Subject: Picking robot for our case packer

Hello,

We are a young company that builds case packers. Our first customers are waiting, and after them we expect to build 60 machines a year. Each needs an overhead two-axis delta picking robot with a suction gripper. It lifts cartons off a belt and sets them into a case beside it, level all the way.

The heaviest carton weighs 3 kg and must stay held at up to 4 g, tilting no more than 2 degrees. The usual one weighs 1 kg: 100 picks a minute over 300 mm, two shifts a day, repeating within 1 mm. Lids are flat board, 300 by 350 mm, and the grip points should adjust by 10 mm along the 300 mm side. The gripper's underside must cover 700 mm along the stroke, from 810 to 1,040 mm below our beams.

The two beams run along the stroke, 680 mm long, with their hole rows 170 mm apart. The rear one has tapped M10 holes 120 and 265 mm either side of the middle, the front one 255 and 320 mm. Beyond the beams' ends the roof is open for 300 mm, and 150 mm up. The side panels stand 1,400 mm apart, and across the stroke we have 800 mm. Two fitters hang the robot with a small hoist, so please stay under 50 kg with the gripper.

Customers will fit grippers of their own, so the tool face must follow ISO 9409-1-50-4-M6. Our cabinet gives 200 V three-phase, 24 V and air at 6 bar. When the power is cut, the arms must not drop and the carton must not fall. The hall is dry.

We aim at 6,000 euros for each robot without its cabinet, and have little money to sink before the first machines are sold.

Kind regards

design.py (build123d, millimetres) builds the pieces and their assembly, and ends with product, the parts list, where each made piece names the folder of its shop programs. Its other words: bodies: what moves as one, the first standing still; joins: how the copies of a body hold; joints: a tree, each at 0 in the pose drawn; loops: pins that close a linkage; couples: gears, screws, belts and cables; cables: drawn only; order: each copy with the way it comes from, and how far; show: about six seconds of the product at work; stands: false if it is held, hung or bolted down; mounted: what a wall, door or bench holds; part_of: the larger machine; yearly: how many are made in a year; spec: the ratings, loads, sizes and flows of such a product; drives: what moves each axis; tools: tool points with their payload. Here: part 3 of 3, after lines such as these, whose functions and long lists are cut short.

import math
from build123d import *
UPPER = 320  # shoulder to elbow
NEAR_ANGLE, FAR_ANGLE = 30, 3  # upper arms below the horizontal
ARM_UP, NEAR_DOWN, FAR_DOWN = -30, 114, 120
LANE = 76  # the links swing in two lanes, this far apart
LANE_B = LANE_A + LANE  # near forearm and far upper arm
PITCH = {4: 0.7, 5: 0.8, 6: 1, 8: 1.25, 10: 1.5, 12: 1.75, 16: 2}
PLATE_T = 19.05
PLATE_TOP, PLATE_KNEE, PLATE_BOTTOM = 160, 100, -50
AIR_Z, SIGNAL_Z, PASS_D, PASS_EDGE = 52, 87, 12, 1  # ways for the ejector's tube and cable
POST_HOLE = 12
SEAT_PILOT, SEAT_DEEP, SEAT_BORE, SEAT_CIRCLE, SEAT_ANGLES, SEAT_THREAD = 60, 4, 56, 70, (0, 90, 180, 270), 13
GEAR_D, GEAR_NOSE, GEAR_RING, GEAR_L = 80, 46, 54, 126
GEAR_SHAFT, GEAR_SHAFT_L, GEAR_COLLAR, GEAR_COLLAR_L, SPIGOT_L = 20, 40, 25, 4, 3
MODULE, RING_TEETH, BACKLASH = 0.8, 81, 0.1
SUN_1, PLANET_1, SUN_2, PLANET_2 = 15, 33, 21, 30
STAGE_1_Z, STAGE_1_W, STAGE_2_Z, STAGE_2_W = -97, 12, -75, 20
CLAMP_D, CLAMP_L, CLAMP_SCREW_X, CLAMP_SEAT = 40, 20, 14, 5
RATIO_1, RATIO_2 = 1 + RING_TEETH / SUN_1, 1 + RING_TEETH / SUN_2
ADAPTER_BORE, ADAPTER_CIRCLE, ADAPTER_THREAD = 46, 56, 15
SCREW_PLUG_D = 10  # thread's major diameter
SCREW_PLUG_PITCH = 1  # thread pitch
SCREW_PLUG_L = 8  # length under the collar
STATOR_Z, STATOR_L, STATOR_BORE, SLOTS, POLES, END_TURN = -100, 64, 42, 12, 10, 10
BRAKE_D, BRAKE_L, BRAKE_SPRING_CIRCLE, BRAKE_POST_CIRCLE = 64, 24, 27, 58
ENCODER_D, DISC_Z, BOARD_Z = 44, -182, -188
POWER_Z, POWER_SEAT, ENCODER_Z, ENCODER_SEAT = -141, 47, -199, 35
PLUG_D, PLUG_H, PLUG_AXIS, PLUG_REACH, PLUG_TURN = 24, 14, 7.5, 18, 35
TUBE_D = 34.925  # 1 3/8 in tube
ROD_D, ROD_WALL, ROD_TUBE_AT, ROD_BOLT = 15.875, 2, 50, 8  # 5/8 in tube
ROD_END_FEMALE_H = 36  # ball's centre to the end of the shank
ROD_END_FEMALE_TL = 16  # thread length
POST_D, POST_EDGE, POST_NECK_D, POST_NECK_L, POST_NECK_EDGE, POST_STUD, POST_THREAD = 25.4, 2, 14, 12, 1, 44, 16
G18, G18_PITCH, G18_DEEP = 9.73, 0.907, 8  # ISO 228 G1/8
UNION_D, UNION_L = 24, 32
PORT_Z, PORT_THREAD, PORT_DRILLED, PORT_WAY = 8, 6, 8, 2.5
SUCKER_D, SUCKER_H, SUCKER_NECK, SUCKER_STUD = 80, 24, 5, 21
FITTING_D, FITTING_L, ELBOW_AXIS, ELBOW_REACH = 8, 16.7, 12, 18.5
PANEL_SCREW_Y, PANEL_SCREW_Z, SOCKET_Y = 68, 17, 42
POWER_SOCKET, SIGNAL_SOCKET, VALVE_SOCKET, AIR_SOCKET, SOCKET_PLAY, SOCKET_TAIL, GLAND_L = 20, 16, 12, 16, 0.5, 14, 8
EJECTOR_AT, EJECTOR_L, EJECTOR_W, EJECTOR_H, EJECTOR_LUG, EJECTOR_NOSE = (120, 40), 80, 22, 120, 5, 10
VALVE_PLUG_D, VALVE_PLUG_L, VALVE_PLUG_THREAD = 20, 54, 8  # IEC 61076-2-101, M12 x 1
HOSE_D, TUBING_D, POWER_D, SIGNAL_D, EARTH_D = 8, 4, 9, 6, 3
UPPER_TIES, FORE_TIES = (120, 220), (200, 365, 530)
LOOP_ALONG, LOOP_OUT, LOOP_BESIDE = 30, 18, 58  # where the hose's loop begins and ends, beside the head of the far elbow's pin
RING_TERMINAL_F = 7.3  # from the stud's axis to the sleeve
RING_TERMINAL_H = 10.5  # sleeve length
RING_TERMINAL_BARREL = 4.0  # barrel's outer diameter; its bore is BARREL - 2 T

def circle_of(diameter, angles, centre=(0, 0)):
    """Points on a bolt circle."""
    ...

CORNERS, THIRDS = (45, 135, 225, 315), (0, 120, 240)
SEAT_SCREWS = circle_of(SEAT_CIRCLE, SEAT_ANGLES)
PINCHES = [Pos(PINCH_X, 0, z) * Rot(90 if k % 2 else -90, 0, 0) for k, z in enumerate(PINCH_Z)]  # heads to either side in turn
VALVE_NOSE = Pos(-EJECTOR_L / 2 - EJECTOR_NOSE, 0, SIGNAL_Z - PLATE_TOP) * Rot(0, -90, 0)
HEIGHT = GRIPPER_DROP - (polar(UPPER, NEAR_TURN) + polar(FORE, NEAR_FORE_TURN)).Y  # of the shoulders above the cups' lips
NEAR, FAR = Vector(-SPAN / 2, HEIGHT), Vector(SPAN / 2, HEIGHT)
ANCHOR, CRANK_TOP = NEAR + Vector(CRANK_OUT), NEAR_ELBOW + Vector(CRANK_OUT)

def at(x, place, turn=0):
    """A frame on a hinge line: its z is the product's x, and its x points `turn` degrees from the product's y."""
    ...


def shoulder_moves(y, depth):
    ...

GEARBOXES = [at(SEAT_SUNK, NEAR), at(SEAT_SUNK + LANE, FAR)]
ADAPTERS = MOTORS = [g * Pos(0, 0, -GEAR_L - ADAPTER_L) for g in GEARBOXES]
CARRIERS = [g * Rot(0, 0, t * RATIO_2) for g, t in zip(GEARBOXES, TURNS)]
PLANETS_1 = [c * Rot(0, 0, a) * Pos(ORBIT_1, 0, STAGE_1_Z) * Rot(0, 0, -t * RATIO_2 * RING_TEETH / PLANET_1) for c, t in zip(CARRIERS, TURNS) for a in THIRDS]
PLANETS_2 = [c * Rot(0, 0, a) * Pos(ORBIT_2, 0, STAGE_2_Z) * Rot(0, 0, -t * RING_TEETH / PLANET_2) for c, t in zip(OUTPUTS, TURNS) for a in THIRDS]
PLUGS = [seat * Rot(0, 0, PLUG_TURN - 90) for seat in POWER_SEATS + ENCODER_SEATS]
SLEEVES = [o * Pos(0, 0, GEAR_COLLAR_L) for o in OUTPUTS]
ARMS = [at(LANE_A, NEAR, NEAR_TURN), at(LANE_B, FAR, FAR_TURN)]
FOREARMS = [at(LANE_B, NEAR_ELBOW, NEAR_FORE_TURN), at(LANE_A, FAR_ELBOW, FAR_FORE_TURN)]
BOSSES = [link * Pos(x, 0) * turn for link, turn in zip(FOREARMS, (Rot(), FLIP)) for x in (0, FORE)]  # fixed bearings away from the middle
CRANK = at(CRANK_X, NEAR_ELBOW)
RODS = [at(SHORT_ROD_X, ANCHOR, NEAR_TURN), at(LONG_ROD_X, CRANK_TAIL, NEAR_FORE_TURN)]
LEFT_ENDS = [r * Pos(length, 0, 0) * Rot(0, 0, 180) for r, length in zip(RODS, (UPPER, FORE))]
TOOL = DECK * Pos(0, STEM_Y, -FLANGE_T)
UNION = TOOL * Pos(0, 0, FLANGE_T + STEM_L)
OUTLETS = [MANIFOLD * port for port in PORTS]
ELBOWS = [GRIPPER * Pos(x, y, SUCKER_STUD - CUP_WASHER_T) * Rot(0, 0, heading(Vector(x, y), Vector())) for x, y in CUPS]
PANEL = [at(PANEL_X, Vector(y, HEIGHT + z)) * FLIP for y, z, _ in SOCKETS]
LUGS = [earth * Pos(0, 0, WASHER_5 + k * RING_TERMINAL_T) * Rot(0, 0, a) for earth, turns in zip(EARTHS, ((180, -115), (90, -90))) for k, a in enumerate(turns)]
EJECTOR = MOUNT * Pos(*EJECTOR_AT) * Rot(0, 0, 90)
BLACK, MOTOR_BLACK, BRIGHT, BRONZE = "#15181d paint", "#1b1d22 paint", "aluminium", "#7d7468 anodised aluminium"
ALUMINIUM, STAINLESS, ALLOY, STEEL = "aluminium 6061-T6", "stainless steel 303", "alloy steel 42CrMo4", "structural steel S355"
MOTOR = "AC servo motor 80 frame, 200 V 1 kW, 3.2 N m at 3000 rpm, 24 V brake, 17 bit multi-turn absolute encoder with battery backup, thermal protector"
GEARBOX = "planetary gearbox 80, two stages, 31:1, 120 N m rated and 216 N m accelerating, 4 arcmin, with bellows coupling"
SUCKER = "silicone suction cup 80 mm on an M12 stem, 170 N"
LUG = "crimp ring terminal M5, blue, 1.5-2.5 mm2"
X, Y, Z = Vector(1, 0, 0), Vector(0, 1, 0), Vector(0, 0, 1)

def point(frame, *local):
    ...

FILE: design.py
def way(frame, *local):
    return [round(v, 4) for v in ((frame * Pos(*local)).position - frame.position).normalized()]


def n(name, *numbers):
    return [f"{name}-{k}" for k in numbers]


def of(name, drive, count=1):
    """The copies that belong to the near (1) or the far (2) of two like groups."""
    return n(name, *range((drive - 1) * count + 1, drive * count + 1))


def every(name, count):
    return of(name, 1, count)


def made(folder, material, finish, **more):
    return {"folder": folder, "material": material, "finish": finish, **more}


def bought(name, material, finish, grams, *threads):
    return {"bought": name, "material": material, "finish": finish, "grams": grams, **({"threads": list(threads)} if threads else {})}


def standard(name, finish="zinc steel", **more):
    return {"bought": name, "finish": finish, **more}


def thread(male, d, start, end, pitch=None, **more):
    return {"male": male, "d": d, "pitch": pitch or PITCH[d], "from": list(start), "to": list(end), **more}


def holes(d, points, z0, z1):
    return [thread(False, d, (*p, z0), (*p, z1)) for p in points]


def rod_end(hand):
    name = f"female rod end M8, {hand}-hand, bore 8, 10 kN"
    return {f"{hand.title()}-hand rod end": bought(name, "zinc steel", "zinc steel", 33, thread(False, ROD_BOLT, (0, 0, -ROD_END_FEMALE_H), (0, 0, ROD_END_FEMALE_TL - ROD_END_FEMALE_H), hand=hand)),
            f"{hand.title()}-hand ball": bought(name, "bearing steel", "chrome", 10)}


def socket_thread(d):
    return thread(True, d, (0, 0, 0), (0, 0, -SOCKET_TAIL), 1.5)


# Parts of the two bought units: material, finish, grams, copies in one unit, and the body that carries them
MOTOR_PARTS = {
    "Motor front shield": ("aluminium", MOTOR_BLACK, 200, 1, "base"), "Motor housing": ("aluminium", MOTOR_BLACK, 540, 1, "base"),
    "Motor rear shield": ("aluminium", MOTOR_BLACK, 170, 1, "base"), "Motor tie rod": ("steel", "zinc steel", 10, 4, "base"),
    "Motor stator": ("electrical steel", "steel", 880, 1, "base"), "Motor winding": ("copper", "copper", 520, 1, "base"),
    "Motor rotor": ("steel", "steel", 790, 1, "rotor"), "Motor magnets": ("neodymium", "nickel", 180, 1, "rotor"),
    "Motor front bearing outer": ("bearing steel", "steel", 75, 1, "base"), "Motor front bearing inner": ("bearing steel", "steel", 35, 1, "rotor"),
    "Motor rear bearing outer": ("bearing steel", "steel", 30, 1, "base"), "Motor rear bearing inner": ("bearing steel", "steel", 15, 1, "rotor"),
    "Motor seal": ("rubber NBR", "black rubber", 6, 1, "base"), "Brake magnet": ("steel", "zinc steel", 380, 1, "base"),
    "Brake coil": ("copper", "copper", 100, 1, "base"), "Brake spring": ("spring steel", "steel", 1, 3, "base"),
    "Brake armature": ("steel", "steel", 110, 1, "base"), "Brake disc": ("friction lining", "brown plastic", 15, 1, "rotor"),
    "Brake plate": ("steel", "steel", 60, 1, "base"), "Encoder base": ("PBT", "black plastic", 12, 1, "base"),
    "Encoder disc": ("glass", "chrome", 5, 1, "rotor"), "Encoder board": ("FR4", "green plastic", 8, 1, "base"),
    "Encoder cap": ("aluminium", MOTOR_BLACK, 95, 1, "base"), "Motor power socket": ("zinc", MOTOR_BLACK, 25, 1, "base"),
    "Motor encoder socket": ("zinc", MOTOR_BLACK, 8, 1, "base"), "Encoder cap screw": ("steel", "zinc steel", 1, 4, "base"),
}
GEARBOX_PARTS = {
    "Gearbox nose": ("aluminium", BRIGHT, 420, 1, "base"), "Ring gear": ("steel", "#2b272b paint", 720, 1, "base"),
    "Gearbox cover": ("aluminium", "#2b272b paint", 250, 1, "base"), "Output shaft": ("steel", "steel", 480, 1, "arm"),
    "Taper bearing cup": ("bearing steel", "steel", 37, 2, "base"), "Taper bearing cone": ("bearing steel", "steel", 75, 2, "arm"),
    "Preload nut": ("steel", "blackened steel", 20, 1, "arm"), "Output seal": ("rubber NBR", "black rubber", 10, 1, "base"),
    "Output planet": ("steel", "steel", 46, 3, "planet"), "Output needle bearing": ("bearing steel", "brass", 8, 3, "arm"),
    "Planet carrier": ("steel", "steel", 240, 1, "carrier"), "Input planet": ("steel", "steel", 37, 3, "planet"),
    "Input needle bearing": ("bearing steel", "brass", 5, 3, "carrier"), "Sun shaft": ("steel", "steel", 200, 1, "rotor"),
    "Input bearing outer": ("bearing steel", "steel", 52, 1, "base"), "Input bearing inner": ("bearing steel", "steel", 28, 1, "rotor"),
    "Input seal": ("rubber NBR", "black rubber", 7, 1, "base"), "Bellows": ("stainless steel", "stainless steel", 20, 1, "rotor"),
    "Clamp hub": ("steel", "steel", 135, 1, "rotor"),
}
UNIT_THREADS = {
    "Gearbox nose": holes(6, SEAT_SCREWS, 0, -SEAT_THREAD),
    "Gearbox cover": holes(5, circle_of(ADAPTER_CIRCLE, CORNERS), -GEAR_L, 10 - GEAR_L),
    "Output shaft": holes(6, [(0, 0)], GEAR_SHAFT_L, GEAR_SHAFT_L - 17),
    "Clamp hub": [thread(False, 5, (CLAMP_SCREW_X, -0.75, 0), (CLAMP_SCREW_X, -14, 0))],
    "Motor power socket": [thread(True, 18, (0, 0, 0), (0, 0, 6), 1)],
    "Motor encoder socket": [thread(True, 18, (0, 0, 0), (0, 0, 6), 1)],
}


def unit_copies(parts, drive, body=None):
    return [c for name, (*_, count, rides) in parts.items() if body in (None, rides) for c in of(name, drive, count)]


PIECES = {
    "Drive plate": made("drive_plate", ALUMINIUM, BLACK),
    "Mounting plate": made("mounting_plate", ALUMINIUM, BLACK),
    "Gearbox cup": made("gearbox_cup", ALUMINIUM, BLACK),
    "Motor adapter": made("motor_adapter", ALUMINIUM, BRIGHT),
    "Anchor post": made("anchor_post", ALLOY, "nickel", threads=[thread(True, POST_HOLE, (0, 0, -POST_STUD), (0, 0, 2 - PLATE_T))]),
    "Connector bracket": made("connector_bracket", "aluminium 5052-H32", BLACK),
    "Drive sleeve": made("drive_sleeve", "steel C45", "nickel"),
    "Arm hub": made("arm_hub", STEEL, BLACK),
    "Upper tube": made("upper_tube", STEEL, BLACK),
    "Elbow boss": made("elbow_boss", STEEL, BLACK),
    "Forearm tube": made("forearm_tube", ALUMINIUM, BLACK),
    "Bearing boss": made("bearing_boss", ALUMINIUM, BLACK),
    "Bearing spacer": made("bearing_spacer", ALLOY, "blackened steel"),
    "Hinge spacer": made("hinge_spacer", ALLOY, "blackened steel"),
    "Long hinge spacer": made("long_hinge_spacer", ALLOY, "blackened steel"),
    "Crank spacer": made("crank_spacer", ALLOY, "blackened steel"),
    "Rod spacer": made("rod_spacer", ALLOY, "nickel"),
    "Near elbow pin": made("near_elbow_pin", ALLOY, "blackened steel"),
    "Far elbow pin": made("far_elbow_pin", ALLOY, "blackened steel"),
    "Platform pin": made("platform_pin", ALLOY, "blackened steel"),
    "Bell crank": made("bell_crank", "aluminium 7075-T6", BRONZE),
    "Short rod tube": made("short_rod_tube", ALUMINIUM, BLACK),
    "Long rod tube": made("long_rod_tube", ALUMINIUM, BLACK),
    "Right-hand insert": made("right_hand_insert", STAINLESS, "stainless steel"),
    "Left-hand insert": made("left_hand_insert", STAINLESS, "stainless steel"),
    "Pivot bracket": made("pivot_bracket", "aluminium 7075-T6", BRONZE),
    "Lever bracket": made("lever_bracket", "aluminium 7075-T6", BRONZE),
    "Platform plate": made("platform_plate", ALUMINIUM, BRIGHT),
    "Tool flange": made("tool_flange", ALUMINIUM, BRIGHT),
    "Manifold": made("manifold", ALUMINIUM, BRIGHT),
    "Gripper frame": made("gripper_frame", "PA6", "#b5a688 plastic"),
    "Backing plate": made("backing_plate", ALUMINIUM, BRIGHT),
    **{name: bought(unit, *part[:3], *UNIT_THREADS.get(name, [])) for unit, parts in ((MOTOR, MOTOR_PARTS), (GEARBOX, GEARBOX_PARTS)) for name, part in parts.items()},
    **rod_end("right"), **rod_end("left"),
    "Power plug": bought("angled servo power plug M18, 8 pins, 630 V 20 A", "zinc", MOTOR_BLACK, 40, thread(False, 18, (0, 0, 0), (0, 0, 6), 1)),
    "Encoder plug": bought("angled encoder plug M18, 9 pins, shielded", "zinc", MOTOR_BLACK, 35, thread(False, 18, (0, 0, 0), (0, 0, 6), 1)),
    "Power connector": bought("panel connector M20 with cable gland, 8 pins, coding 1, 630 V 20 A", "brass", "nickel", 55, socket_thread(POWER_SOCKET)),
    "Far power connector": bought("panel connector M20 with cable gland, 8 pins, coding 2, 630 V 20 A", "brass", "nickel", 55, socket_thread(POWER_SOCKET)),
    "Signal connector": bought("panel connector M16 with cable gland, 6 pins, coding 1, shielded, 60 V 4 A", "brass", "nickel", 30, socket_thread(SIGNAL_SOCKET)),
    "Far signal connector": bought("panel connector M16 with cable gland, 6 pins, coding 2, shielded, 60 V 4 A", "brass", "nickel", 30, socket_thread(SIGNAL_SOCKET)),
    "Valve connector": bought("panel connector M12 with cable gland, 5 pins, 60 V 4 A", "brass", "nickel", 18, socket_thread(VALVE_SOCKET)),
    "Valve connector nut": bought("lock nut M12 x 1.5", "brass", "nickel", 3, thread(False, VALVE_SOCKET, (0, 0, 0), (0, 0, 4), 1.5)),
    "Valve plug": bought("straight cable plug M12, A-coded, 5 pins, 60 V 4 A", "PBT", "black plastic", 22, thread(False, VALVE_SOCKET, (0, 0, -VALVE_PLUG_THREAD), (0, 0, 0), 1)),
    "Air bulkhead": bought("push-in bulkhead union M16, 8 mm tube, 10 bar", "brass", "nickel", 35, socket_thread(AIR_SOCKET)),
    "Power connector nut": bought("lock nut M20 x 1.5", "brass", "nickel", 6, thread(False, POWER_SOCKET, (0, 0, 0), (0, 0, 4), 1.5)),
    "Panel nut": bought("lock nut M16 x 1.5", "brass", "nickel", 4, thread(False, SIGNAL_SOCKET, (0, 0, 0), (0, 0, 4), 1.5)),
    "Ejector": bought("compact vacuum ejector 110 l/min, 24 V 4 W, with normally open suction valve, normally closed blow-off valve, filter, check valve and vacuum switch", "PBT", "dark grey plastic", 280,
                      thread(True, VALVE_SOCKET, point(VALVE_NOSE, 0, 0, 0), point(VALVE_NOSE, 0, 0, -EJECTOR_NOSE), 1)),
    "Vacuum union": bought("swivel union G1/8, 8 mm tube", "brass", "nickel", 60, thread(True, G18, (0, 0, 0), (0, 0, -6), G18_PITCH)),
    "Tube fitting": bought("round push-in fitting M5 with hexagon socket, 4 mm tube", "brass", "nickel", 4, thread(True, 5, (0, 0, 0), (0, 0, -4))),
    "Tube elbow": bought("push-in banjo elbow M5, 4 mm tube", "PBT", "black plastic", 5, thread(True, 5, (0, 0, 0), (0, 0, -4))),
    "Suction cup": bought(SUCKER, "silicone", "#c9cbab plastic", 60),
    "Cup stem": bought(SUCKER, "aluminium", BRIGHT, 11, thread(True, 12, (0, 0, 0), (0, 0, SUCKER_STUD)), *holes(5, [(0, 0)], SUCKER_STUD, SUCKER_STUD - PORT_THREAD)),
    "Access plug": bought("screw plug DIN908 M10x1, steel, hexagon socket 5", "mild steel S235", "zinc steel", 7.3, thread(True, SCREW_PLUG_D, (0, 0, -1.5), (0, 0, -SCREW_PLUG_L), SCREW_PLUG_PITCH)),
    "Circlip": {**bought("bore circlip DIN 472 28 x 1.2, groove 29.4 x 1.3", "spring steel", "blackened spring steel", 1.8), "flexible": True},
    "Gearbox washer": bought("hardened washer ISO 7089 M6, 6.4 x 12 x 1.6, 300 HV", "steel", "blackened steel", 1),
    "Cup washer": bought("penny washer M12, 13 x 30 x 2, stainless steel", "stainless steel", "stainless steel", 9),

    "Post nut": bought("nylon-insert nut ISO 7040 M12, class 10", "steel", "zinc steel", 17, thread(False, POST_HOLE, (0, 0, 0), (0, 0, 10.8))),
    "Earth terminal": bought(LUG, "copper, tinned", "tin", 0.76), "Terminal sleeve": bought(LUG, "pvc", "blue plastic", 0.09),
    "Spring washer": bought("spring lock washer M5, DIN 7980, square section, 5.1 x 8.8 x 1.6", "zinc steel", "zinc steel", 0.42),
    "Earth screw": standard("ISO4762 M5x14"), "Earth washer": standard("ISO7089 M5"), "Earth nut": standard("ISO4032 M5"),
    "Hose tie": bought("cable tie 4.8 x 200, nylon", "PA6", "black plastic", 1),
    "Key": bought("parallel key DIN6885 A 6 x 6 x 32, steel C45", "steel C45", "bright steel", 8.7),
    "Left-hand jam nut": bought("thin nut M8, left-hand", "steel", "zinc steel", 3, thread(False, ROD_BOLT, (0, 0, 0), (0, 0, 4), hand="left")),
    "Right-hand jam nut": standard("ISO4035 M8"),
    "Hinge bearing outer": standard("BEARING 6902", "steel"), "Hinge bearing inner": standard("BEARING 6902", "steel"),
    "Plate screw": standard("ISO4762 M8x20"), "Ceiling screw": standard("ISO4762 M10x25", hosted=True),
    "Cup screw": standard("ISO4762 M5x30", "blackened steel"), "Clamp screw": standard("ISO4762 M5x16", "blackened steel"),
    "Gearbox screw": standard("ISO4762 M6x25", "blackened steel"), "Adapter screw": standard("ISO4762 M5x20"), "Motor screw": standard("ISO4762 M6x25"),
    "Hub screw": standard("ISO4762 M6x50", "blackened steel"), "Shaft screw": standard("ISO4762 M6x65", "blackened steel"),
    "Pinch screw": standard("ISO4762 M8x20", "blackened steel"),
    "Set screw": standard("ISO4026 M6x10", "blackened steel"), "Anchor screw": standard("ISO4762 M8x20"),
    "Crank screw": standard("ISO4762 M8x45"), "Long rod screw": standard("ISO7380 M8x45"), "Bracket screw": standard("ISO4762 M6x20"),
    "Flange screw": standard("ISO7380 M5x16"), "Tool screw": standard("ISO4762 M6x14"), "Frame screw": standard("ISO4762 M4x25"),
    "Panel screw": standard("ISO4762 M5x16"), "Ejector screw": standard("ISO4762 M4x16"),
    "Plate dowel": standard("ISO2338 8x24", "steel"), "Cup dowel": standard("ISO2338 4x20", "steel"), "Hub dowel": standard("ISO2338 6x20", "steel"),
    "Tool dowel": standard("ISO2338 6x14", "steel"), "Frame dowel": standard("ISO2338 4x12", "steel"), "Cross pin": standard("ISO2338 3x16", "steel"),
    "Washer": standard("ISO7089 M12", "blackened steel"), "Frame washer": standard("ISO7089 M4"),
    "Pin nut": standard("ISO7040 M12", "blackened steel"), "Rod nut": standard("ISO7040 M8"),
    "Stem nut": standard("ISO4035 M16x1.5"), "Cup nut": standard("ISO4035 M12"), "O-ring": standard("ORING 14x2", "black rubber"),
}

SIDES = {1: "near", 2: "far"}


def arm_copies(k):
    return [*unit_copies(GEARBOX_PARTS, k, "arm"), *[f"{p}-{k}" for p in ("Key", "Drive sleeve", "Set screw", "Arm hub", "Shaft screw", "Upper tube", "Elbow boss", "Washer", "Pin nut")],
            *of("Pinch screw", k, len(PINCHES)), *of("Hub dowel", k, 2), *of("Hub screw", k, 6)]


def forearm_copies(k):
    return [f"Forearm tube-{k}", *of("Bearing boss", k, 2), *of("Circlip", k, 4), *of("Hinge bearing outer", k, 4)]


def rod_copies(k, tube):
    return [tube, *n("Cross pin", k, k + 2), *[f"{hand}-hand {p}-{k}" for hand in ("Right", "Left") for p in ("insert", "jam nut", "rod end")]]


BODIES = {
    "base": ["Drive plate-1"],
    "near upper arm": [*arm_copies(1), "Near elbow pin-1", *n("Hinge bearing inner", 1, 2, 9, 10), "Bearing spacer-1", "Hinge spacer-1", "Long hinge spacer-1", "Crank spacer-1"],
    "far upper arm": [*arm_copies(2), "Far elbow pin-1", *n("Hinge bearing inner", 5, 6), "Bearing spacer-3", "Hinge spacer-2", "Long hinge spacer-3", *n("Hose tie", 1, 2)],
    "near forearm": forearm_copies(1),
    "far forearm": [*forearm_copies(2), *n("Hose tie", 3, 4, 5)],
    "crank": ["Bell crank-1", "Circlip-9", *n("Hinge bearing outer", 9, 10), "Left-hand ball-1", "Right-hand ball-2", *n("Rod spacer", 1, 2), "Crank screw-1", "Long rod screw-1", *n("Rod nut", 1, 2)],
    "short rod": rod_copies(1, "Short rod tube-1"),
    "long rod": rod_copies(2, "Long rod tube-1"),
    "platform": ["Platform plate-1", "Pivot bracket-1", "Lever bracket-1", "Platform pin-1", "Washer-3", "Pin nut-3", *n("Hinge bearing inner", 3, 4, 7, 8), *n("Bearing spacer", 2, 4),
                 "Hinge spacer-3", *n("Long hinge spacer", 2, 4), "Left-hand ball-2", "Rod spacer-3", "Long rod screw-2", "Rod nut-3", *every("Bracket screw", 4), "Tool flange-1", *every("Flange screw", 2),
                 "Stem nut-1", "Vacuum union-1", "Tool dowel-1", "O-ring-1", "Manifold-1", *every("Tool screw", 4), "Gripper frame-1", "Frame dowel-1", "Backing plate-1", *every("Cup washer", 12),
                 *every("Frame washer", 4), *every("Frame screw", 4), *[c for p in ("Tube fitting", "Suction cup", "Cup stem", "Cup nut", "Tube elbow") for c in every(p, 6)]],
}


def hinge(name, fixed, moves, frame, axis=X, **more):
    return {"name": name, "type": "hinge", "on": fixed, "moves": moves, "at": point(frame, 0, 0, 0), "axis": list(axis), **more}


# Each shoulder's range is whole, but not every pair of angles is used: the controller keeps the platform pin 420 or more
# below the shoulders and each elbow 15 degrees short of straight
# The controller slows each arm to rest at its soft limits, and a stop button brakes the drives before it cuts their torque.
# The near arm has 5.5 degrees of overtravel before the anchor post, and the far arm 14 before the mounting plate. A rising arm is held to a speed
# from which 20 ms of delay and the brake stop it short of these: 580 degrees a second at 32 degrees under its limit, 300 at 10, and 150 in the last 2.
# The passive hinges have no range of their own: the linkage bounds them
JOINTS = [
    hinge("near shoulder", "base", "near upper arm", GEARBOXES[0], range=[ARM_UP - NEAR_ANGLE, NEAR_DOWN - NEAR_ANGLE]),
    hinge("far shoulder", "base", "far upper arm", GEARBOXES[1], -X, range=[ARM_UP - FAR_ANGLE, FAR_DOWN - FAR_ANGLE]),
    hinge("near elbow", "near upper arm", "near forearm", FOREARMS[0]),
    hinge("far elbow", "far upper arm", "far forearm", FOREARMS[1]),
    hinge("platform pivot", "near forearm", "platform", BOSSES[1]),
    hinge("crank pivot", "near upper arm", "crank", CRANK),
    hinge("short rod pivot", "base", "short rod", RODS[0]),
    hinge("long rod pivot", "crank", "long rod", RODS[1]),
]
LOOPS = [{"between": pair, "at": point(frame, 0, 0, 0), "axis": list(X)} for pair, frame in ((["far forearm", "platform"], BOSSES[3]), (["short rod", "crank"], LEFT_ENDS[0]), (["long rod", "platform"], LEFT_ENDS[1]))]
COUPLES, DRIVES = [], []


def geared(follows, drive, ratio, *between):
    return {"follows": follows, "drive": drive, "ratio": ratio, "between": list(between), "unit": True}


for k, side in SIDES.items():
    axis, shoulder, carrier, rotor = X if k == 1 else -X, f"{side} shoulder", f"{side} carrier", f"{side} rotor"
    BODIES[rotor] = [*unit_copies(MOTOR_PARTS, k, "rotor"), *unit_copies(GEARBOX_PARTS, k, "rotor"), f"Clamp screw-{k}"]
    BODIES[carrier] = unit_copies(GEARBOX_PARTS, k, "carrier")
    JOINTS += [hinge(rotor, "base", rotor, MOTORS[k - 1], axis), hinge(carrier, "base", carrier, CARRIERS[k - 1] * Pos(0, 0, STAGE_2_Z), axis)]
    COUPLES += [geared(carrier, shoulder, RATIO_2, f"Planet carrier-{k}", f"Output shaft-{k}"), geared(rotor, carrier, RATIO_1, f"Sun shaft-{k}", f"Planet carrier-{k}")]
    for i in range(3 * k - 2, 3 * k + 1):
        first, second = f"input planet {i}", f"output planet {i}"
        BODIES[first], BODIES[second] = [f"Input planet-{i}"], [f"Output planet-{i}"]
        JOINTS += [hinge(first, carrier, first, PLANETS_1[i - 1], axis), hinge(second, f"{side} upper arm", second, PLANETS_2[i - 1], axis)]
        COUPLES += [geared(first, carrier, -RING_TEETH / PLANET_1, f"Input planet-{i}", f"Planet carrier-{k}"), geared(second, shoulder, -RING_TEETH / PLANET_2, f"Output planet-{i}", f"Output shaft-{k}")]
    # 3.2 N m x 31.09 x 0.94; the servo drive keeps the peak under the gearbox's accelerating torque
    DRIVES.append({"joint": shoulder, "by": [f"Motor stator-{k}", f"Motor rotor-{k}"], "rated": 93, "peak": 200, "speed": 580, "brake": True})

# The arms are TIG welded in jigs and bored afterwards. The upper arms are of steel, since their moment reverses at every pick;
# the welder bevels each collar and welds it through to its hub; the other seams are 3 mm fillets. Bevels and beads are left out
# Each floating bearing is pressed in by both rings until it meets its spacer, so the pin's nut loads no balls.
# The rod inserts are bonded with toughened epoxy and pinned.
# Screws without a lock nut or spring washer are set with medium thread locker, and the fittings with thread sealant.
# The gearbox and hub screws are class 12.9, at 16 N m; the pin nuts take 30 N m.
# The gearbox seats, the post's seat and the spots under their washers are masked from the powder and put together dry.
# A long straight bit reaches all four on the built robot, with the near arm 30 degrees down and the far arm level.
# The frame screws take 1.5 N m and the cup nuts 5 N m, which keeps the nylon under 15 MPa.
JOINS = [
    *[[f"{a}-{k}", f"{b}-{k}", "weld"] for k in SIDES for a, b in (("Upper tube", "Arm hub"), ("Upper tube", "Elbow boss"))],
    *[[f"Forearm tube-{k}", boss, "weld"] for k in SIDES for boss in of("Bearing boss", k, 2)],
    *[[b, f"Bearing boss-{k}", "press"] for k in range(1, 5) for b in of("Hinge bearing outer", k, 2)],
    *[[b, "Bell crank-1", "press"] for b in n("Hinge bearing outer", 9, 10)],
    *[[f"{hand}-hand insert-{k}", tube, "glue"] for k, tube in ((1, "Short rod tube-1"), (2, "Long rod tube-1")) for hand in ("Right", "Left")],
    *[[pin, insert, "press"] for pin, insert in zip(every("Cross pin", 4), every("Right-hand insert", 2) + every("Left-hand insert", 2))],
    *[[pin, "Drive plate-1", "press"] for pin in every("Plate dowel", 2)],
    *[[pin, "Gearbox cup-1", "press"] for pin in every("Cup dowel", 2)],
    *[[pin, f"Drive sleeve-{k}", "press"] for k in SIDES for pin in of("Hub dowel", k, 2)],
    ["Tool dowel-1", "Tool flange-1", "press"], ["Frame dowel-1", "Manifold-1", "press"],
    *[[f"Clamp hub-{k}", f"Motor rotor-{k}", "clamp"] for k in SIDES],
    *[[f"Drive sleeve-{k}", f"Output shaft-{k}", "clamp"] for k in SIDES],
    *[[tie, "Upper tube-2", "tie"] for tie in n("Hose tie", 1, 2)],
    *[[tie, "Forearm tube-2", "tie"] for tie in n("Hose tie", 3, 4, 5)],
]


def cable(d, finish, *stations):
    """Each station: body, frame, point and direction in that frame."""
    return {"d": d, "finish": finish, "through": [[body, point(frame, *p), way(frame, *v)] for body, frame, p, v in stations]}


OVERHEAD, GLAND, CABLE_R = Pos(0, 0, HEIGHT), (0, 0, -SOCKET_TAIL - GLAND_L), 44


def motor_cables(k):
    motor, shaft, across = MOTORS[k - 1], (NEAR, FAR)[k - 1], 1 if k == 1 else -1
    along, down = (0, 0, 1), (0, -1, 0)

    def outside(d, plug, socket, lateral, high, first, top):
        y, turn_x = shaft.X + lateral, -14
        return cable(d, "black rubber", ("base", plug, (PLUG_REACH, 0, PLUG_AXIS), (1, 0, 0)), ("base", motor, (lateral, high, first), along),
                     ("base", OVERHEAD, (turn_x - CABLE_R, y, high), (1, 0, 0)), ("base", OVERHEAD, (turn_x, y + across * CABLE_R, (high + top) / 2), (0, across, 0.2)),
                     ("base", OVERHEAD, (turn_x, -across * (SOCKET_Y + CABLE_R), top), (0, across, 0)), ("base", socket, GLAND, (0, 0, 1)))

    return [
        outside(POWER_D, PLUGS[k - 1], PANEL[k - 1], 21, 48, -60, AIR_Z),
        outside(SIGNAL_D, PLUGS[k + 1], PANEL[k + 1], 32, 47, -120, SIGNAL_Z),
        cable(2.5, "red plastic", ("base", motor, (0, POWER_SEAT - 2, POWER_Z - 2), down), ("base", motor, (0, 34, POWER_Z + 10), along), ("base", motor, (0, 32, STATOR_Z - END_TURN), along)),
        cable(1.5, "blue plastic", ("base", motor, (4, POWER_SEAT - 2, POWER_Z - 4), down), ("base", motor, (4, BRAKE_D / 2, POWER_Z - 4), down)),
        cable(2.5, "grey plastic", ("base", motor, (0, ENCODER_SEAT, ENCODER_Z), down), ("base", motor, (0, 24, ENCODER_Z), down), ("base", motor, (0, 15, BOARD_Z - 2), along)),
    ]


def to_ejector(z, loop):
    """Through the drive plate at that height, then in a slack loop that turns at y = -loop and heads for the ejector."""
    end = EJECTOR_AT[0]
    r = (end - PLATE_T) / 3
    stations = (((PLATE_T, 0), (1, 0)), ((PLATE_T + r, -r), (0, -1)), ((PLATE_T + r, -loop), (0, -1)), ((end - r, -loop - r), (1, 0)), ((end, -loop), (0, 1)))
    return [("base", OVERHEAD, (*p, z), (*v, 0)) for p, v in stations]


def lug(k, sense):
    """A wire's end in a ring terminal; sense is 1 where it starts and -1 where it ends."""
    return "base", LUGS[k], (RING_TERMINAL_F + RING_TERMINAL_H, 0, RING_TERMINAL_BARREL / 2), (sense, 0, 0)


HOSE_OFF = (TUBE_D + HOSE_D) / 2 + 0.2
EJECTOR_IN, EJECTOR_OUT = ((s * (EJECTOR_L / 2 + EJECTOR_NOSE), 0, AIR_Z - PLATE_TOP) for s in (-1, 1))
EARTH_WIRE = "#9bc21c plastic"
# Supply rails, all from the packer's cabinet, where they are fused, to the connector bracket:
#   200 V three-phase from each 1 kW servo drive behind its 10 A breaker, 5.2 A rated and 11 A peak: Power connector and Far power connector,
#     a 4 x 1.5 + 4 x 0.5 mm2 cable, Power plug, and the red lead to the Motor winding; one thin pair takes its thermal protector to the drive.
#   Earth: each power cable's earth core to its motor's frame; green and yellow wires from both connectors to the Earth screws of plate and bracket.
#   24 V DC, 0.4 A, from each drive's brake output: the same cable, and the blue lead to the Brake coil.
#   5 V DC, 0.15 A, and serial data from each drive's encoder input: Signal connector and Far signal connector, a shielded cable of three pairs,
#     Encoder plug, and the grey lead to the Encoder board.
#   3.6 V DC, 0.1 mA, from the lithium cell at each drive: that cable's third pair. It keeps the encoder counting turns while the power is off.
#   24 V DC, 0.2 A, from the controller's outputs, which shut the suction valve and open the blow-off valve, and its vacuum switch input: Valve connector, a cable, Valve plug and Ejector.
#   The stop buttons and door switches are the packer's: their safety relay stops both drives, then cuts their torque and sets both brakes. Without current the suction valve stands open, and with the check valve it keeps the load.
#   Air at 6 bar: Air bulkhead, Ejector; its vacuum, or its blow-off to let go, goes by the far arm to the Vacuum union, Tool flange, Manifold and six cups.
# The hose is held at its two ends and its five ties; between them it hangs in free loops, which are given as points on the links
CABLES = [
    *motor_cables(1), *motor_cables(2),
    cable(5, "black rubber", ("base", PANEL[4], GLAND, (0, 0, -1)), *to_ejector(SIGNAL_Z, 70), ("base", EJECTOR * VALVE_NOSE, (0, 0, VALVE_PLUG_L - VALVE_PLUG_THREAD), (0, 0, -1))),
    cable(EARTH_D, EARTH_WIRE, ("base", PANEL[0], (0, 6, GLAND[2]), (0, 0, -1)), ("base", OVERHEAD, (-16, -44, 18), (0.6, 0.2, -0.8)), lug(0, -1)),
    cable(EARTH_D, EARTH_WIRE, ("base", PANEL[1], (0, -6, GLAND[2]), (0, 0, -1)), ("base", OVERHEAD, (-36, 36, 82), (0, 0, 1)), lug(3, -1)),
    cable(EARTH_D, EARTH_WIRE, lug(2, 1), ("base", OVERHEAD, (-30, -34, 86), (0.4, 0, -1)), lug(1, -1)),
    cable(HOSE_D, "blue plastic", ("base", PANEL[5], (0, 0, -SOCKET_TAIL), (0, 0, -1)), *to_ejector(AIR_Z, 50), ("base", EJECTOR, EJECTOR_IN, (1, 0, 0))),
    cable(HOSE_D, "black plastic", ("base", EJECTOR, EJECTOR_OUT, (1, 0, 0)), ("base", OVERHEAD, (150, 125, 66), (1, 0.25, 0.3)), ("base", OVERHEAD, (LANE_B + 48, 155, 58), (0.3, 1, -0.7)),
          ("far upper arm", ARMS[1], (0, 22, 44), (1, -0.4, -0.2)),
          *[("far upper arm", ARMS[1], (x, 0, HOSE_OFF), (1, 0, 0)) for x in UPPER_TIES],
          ("far upper arm", ARMS[1], (UPPER - LOOP_ALONG, LOOP_OUT, LOOP_BESIDE), (1, 0, 0.2)), ("far forearm", FOREARMS[1], (LOOP_ALONG, LOOP_OUT, LANE + LOOP_BESIDE), (1, 0, -0.2)),
          *[("far forearm", FOREARMS[1], (x, 0, HOSE_OFF), (1, 0, 0)) for x in FORE_TIES],
          ("platform", UNION, (-4, 36, UNION_L + 78), (0.1, -1, -0.25)), ("platform", UNION, (0, 0, UNION_L), (0, 0, -1))),
    *[cable(TUBING_D, "clear", ("platform", outlet, (0, 0, FITTING_L), (0, 0, 1)), ("platform", elbow, (ELBOW_REACH, 0, ELBOW_AXIS), (-1, 0, 0))) for outlet, elbow in zip(OUTLETS, ELBOWS)],
]


def put(copies, side=None, travel=60):
    step = {"put": [copies] if isinstance(copies, str) else copies}
    return step if side is None else {**step, "from": [round(v, 4) for v in side], "travel": travel}


def group(name, steps, side, travel=60):
    return [{"group": name, "steps": steps}, put("@" + name, side, travel)]


def bearing(k):
    return [f"Hinge bearing outer-{k}", f"Hinge bearing inner-{k}"]


def drive_steps(k):
    """The sleeve is clamped on at the bench, and passes through the seat with its gearbox."""
    out = way(ARMS[k - 1], 1, 0, 0)
    gearbox = [put(unit_copies(GEARBOX_PARTS, k)), put(f"Key-{k}", out, 10), *group(f"sleeve {k}", [put(f"Drive sleeve-{k}"), put(of("Hub dowel", k, 2), X, 30)], X),
               *[put(screw, way(SLEEVES[k - 1] * pinch, 0, 0, 1), 40) for screw, pinch in zip(of("Pinch screw", k, len(PINCHES)), PINCHES)], put(f"Set screw-{k}", out, 30)]
    return [*group(f"gearbox {k}", gearbox, -X, 170), put(of("Gearbox washer", k, 4), X), put(of("Gearbox screw", k, 4), X),
            put(f"Motor adapter-{k}", -X, 90), put(of("Adapter screw", k, 4), -X, 100),
            put(unit_copies(MOTOR_PARTS, k), -X), put(of("Motor screw", k, 4), -X, 240), put(f"Clamp screw-{k}", Z), put(f"Access plug-{k}", Z, 20)]


def arm_steps(k):
    out = way(ARMS[k - 1], 1, 0, 0)
    weldment = [put(f"Arm hub-{k}"), put(f"Upper tube-{k}", out), put(f"Elbow boss-{k}", out)]
    return [*group(f"upper arm {k}", weldment, X), put(of("Hub screw", k, 6), X, 80), put(f"Shaft screw-{k}", X, 90)]


def forearm_steps(k):
    out = Vector(way(FOREARMS[k - 1], 1, 0, 0))
    steps = [put(f"Forearm tube-{k}"), put(f"Bearing boss-{2 * k - 1}", -out), put(f"Bearing boss-{2 * k}", out)]
    for boss in (2 * k - 1, 2 * k):
        end = Vector(way(BOSSES[boss - 1], 0, 0, 1))
        steps += [put(f"Circlip-{2 * boss - 1}", end, 25), put(bearing(2 * boss), end, 20), put(f"Circlip-{2 * boss}", end, 20),
                  put(f"Bearing spacer-{boss}", -end, 80), put(bearing(2 * boss - 1), -end, 20)]
    return steps


def rod_steps(k, tube):
    out, steps = Vector(way(RODS[k - 1], 1, 0, 0)), [put(tube)]
    for hand, side, pin in (("Right", -out, k), ("Left", out, k + 2)):
        steps += [put(f"{hand}-hand insert-{k}", side, 40), put(f"Cross pin-{pin}", X, 25), put(f"{hand}-hand jam nut-{k}", side, 30), put([f"{hand}-hand rod end-{k}", f"{hand}-hand ball-{k}"], side, 30)]
    return steps


def earth_steps(k, side):
    lugs = [put([f"Earth terminal-{i}", f"Terminal sleeve-{i}"], side, 15) for i in (2 * k - 1, 2 * k)]
    return [put(f"Earth washer-{k}", side, 15), *lugs, put(f"Spring washer-{k}", side, 15), put(f"Earth screw-{k}", side, 25)]


# Each hinge stack is threaded onto its pin, one pin at a time, and the platform plate is screwed on only when its pin is clamped.
# The gripper is built and leak-tested as a unit, and goes on last by its four screws.
ORDER = [
    put("Drive plate-1"),
    *group("cup", [put("Gearbox cup-1"), put(every("Cup dowel", 2), -X, 30)], X), put(every("Cup screw", 6), -X),
    put("Anchor post-1", X), put("Washer-4", -X), put("Post nut-1", -X),
    *drive_steps(1), *drive_steps(2),
    put(every("Plate dowel", 2), Z, 30), put("Mounting plate-1", Z), put(every("Plate screw", 6), Z),
    *earth_steps(1, -X),
    *group("sockets", [put("Connector bracket-1"), *earth_steps(2, -Z), put("Earth nut-1", Z, 15),
                       put([f"{name} connector-1" for name in ("Power", "Far power", "Signal", "Far signal", "Valve")] + ["Air bulkhead-1"], -X, 40),
                       put(every("Power connector nut", 2) + every("Panel nut", 3) + ["Valve connector nut-1"], X, 30)], -X),
    put(every("Panel screw", 2), -X, 30),
    put("Ejector-1", -Z), put(every("Ejector screw", 2), -Z, 100), put("Valve plug-1", way(EJECTOR * VALVE_NOSE, 0, 0, 1), 20),
    *arm_steps(1), *arm_steps(2),
    *group("near elbow", [
        put("Near elbow pin-1"),
        *group("crank", [put("Bell crank-1"), put(bearing(10), -X, 35), put("Circlip-9", -X, 30), put("Crank spacer-1", -X, 30), put(bearing(9), -X, 20)], -X, 210),
        put("Long hinge spacer-1", -X, 190), *group("near forearm", forearm_steps(1), -X, 190), put("Hinge spacer-1", -X, 110)], X, 110),
    put("Washer-1", -X, 30), put("Pin nut-1", -X, 30),
    *group("lever", [put("Platform pin-1"), put("Lever bracket-1", -X, 220), put("Long hinge spacer-2", -X, 200)], X, 200),
    put("Hinge spacer-3", -X, 130), *group("far forearm", forearm_steps(2), -X, 125), put("Hinge spacer-2", Z, 40), put("Far elbow pin-1", X, 190),
    put(n("Long hinge spacer", 3, 4), -X, 50), put("Pivot bracket-1", -X, 50), put(n("Washer", 2, 3), -X, 30), put(n("Pin nut", 2, 3), -X, 30),
    *group("deck", [put("Platform plate-1"), put("Tool flange-1", -Z), put(every("Flange screw", 2), Z), put("Stem nut-1", Z), put("Vacuum union-1", Z), put("Tool dowel-1", -Z, 30)], -Z),
    put(every("Bracket screw", 4), -Z),
    put("Rod spacer-1", -X, 20), *group("short rod", rod_steps(1, "Short rod tube-1"), way(RODS[0], 0, -1, 0), 30),
    put("Anchor screw-1", X), put("Crank screw-1", -X), put("Rod nut-1", X, 30),
    put(every("Long rod screw", 2), -X, 50), put(n("Rod spacer", 2, 3), X, 50), *group("long rod", rod_steps(2, "Long rod tube-1"), X), put(n("Rod nut", 2, 3), X, 30),
    *group("gripper", [
        put("Gripper frame-1"), put(of("Cup washer", 1, 6), -Z, 20), *[put([f"Suction cup-{k}", f"Cup stem-{k}"], -Z) for k in range(1, 7)],
        put(of("Cup washer", 2, 6), Z, 20), put(every("Cup nut", 6), Z, 20), put(every("Tube elbow", 6), Z, 20),
        *group("manifold", [put("Manifold-1"), put("Frame dowel-1", -Z, 20), *[put(f"Tube fitting-{k + 1}", way(outlet, 0, 0, 1), 20) for k, outlet in enumerate(OUTLETS)], put("O-ring-1", Z, 20)], Z),
        put("Backing plate-1", -Z, 50), put(every("Frame washer", 4), -Z, 50), put(every("Frame screw", 4), -Z)], -Z),
    put(every("Tool screw", 4), -Z, 80),
    put(every("Power plug", 2) + every("Encoder plug", 2), Z, 20), {"put": every("Hose tie", 5), "in_place": "tied"},
    put(every("Ceiling screw", 8), -Z, 40),
]

# Pick from the belt, lift, cross over, lower into the case and come back: (y, depth below the shoulders, seconds)
CYCLE = [(0, 500, 0.5), (-200, 530, 0.5), (-260, 600, 0.5), (-200, 530, 0.5), (0, 500, 0.4), (230, 530, 0.4), (300, 620, 0.4), (300, 800, 0.7), (300, 620, 0.6), (230, 530, 0.5)]

product = {
    "name": "Overhead two-axis delta picking robot",
    "yearly": 60,
    "pieces": PIECES,
    "bodies": BODIES,
    "joins": JOINS,
    "joints": JOINTS,
    "loops": LOOPS,
    "couples": COUPLES,
    "drives": DRIVES,
    "tools": [{"on": "Tool flange-1", "at": point(TOOL, 0, 0, 0), "payload_kg": 3}],
    "cables": CABLES,
    "order": ORDER,
    "show": [*[{"move": shoulder_moves(y, depth), "seconds": seconds} for y, depth, seconds in CYCLE], {"move": {"near shoulder": 0, "far shoulder": 0}, "seconds": 0.8}],
    "stands": False,
    "mounted": ["Mounting plate-1", *every("Ceiling screw", 8)],
    "part_of": "case packer",
    # The loads are the payload at 4 g, down and along the stroke, the short rod's pull that this gives at the near arm's lower limit,
    # a hand's push across the platform, and the drives' rated torque.
    "spec": {"grams": 41400, "mates": [["Tool flange-1", "PCD 50"]],
             "loads": [{"on": "Gripper frame-1", "newtons": 120, "way": list(-Z)}, {"on": "Gripper frame-1", "newtons": 120, "way": list(Y)},
                       {"on": "Anchor post-1", "newtons": 550, "way": way(at(0, ANCHOR, 180 + NEAR_DOWN), 1, 0, 0), "at": point(RODS[0], 0, 0, 0)},
                       {"on": "Platform plate-1", "newtons": 300, "way": list(X)},
                       *[{"joint": drive["joint"], "newton_metres": drive["rated"]} for drive in DRIVES]],
             "flows": [{"of": "air", "bar": 0.7, "in": point(OUTLETS[0], 0, 0, FITTING_L - 2), "out": point(UNION, 0, 0, UNION_L - 2), "bore": 2}]},
}
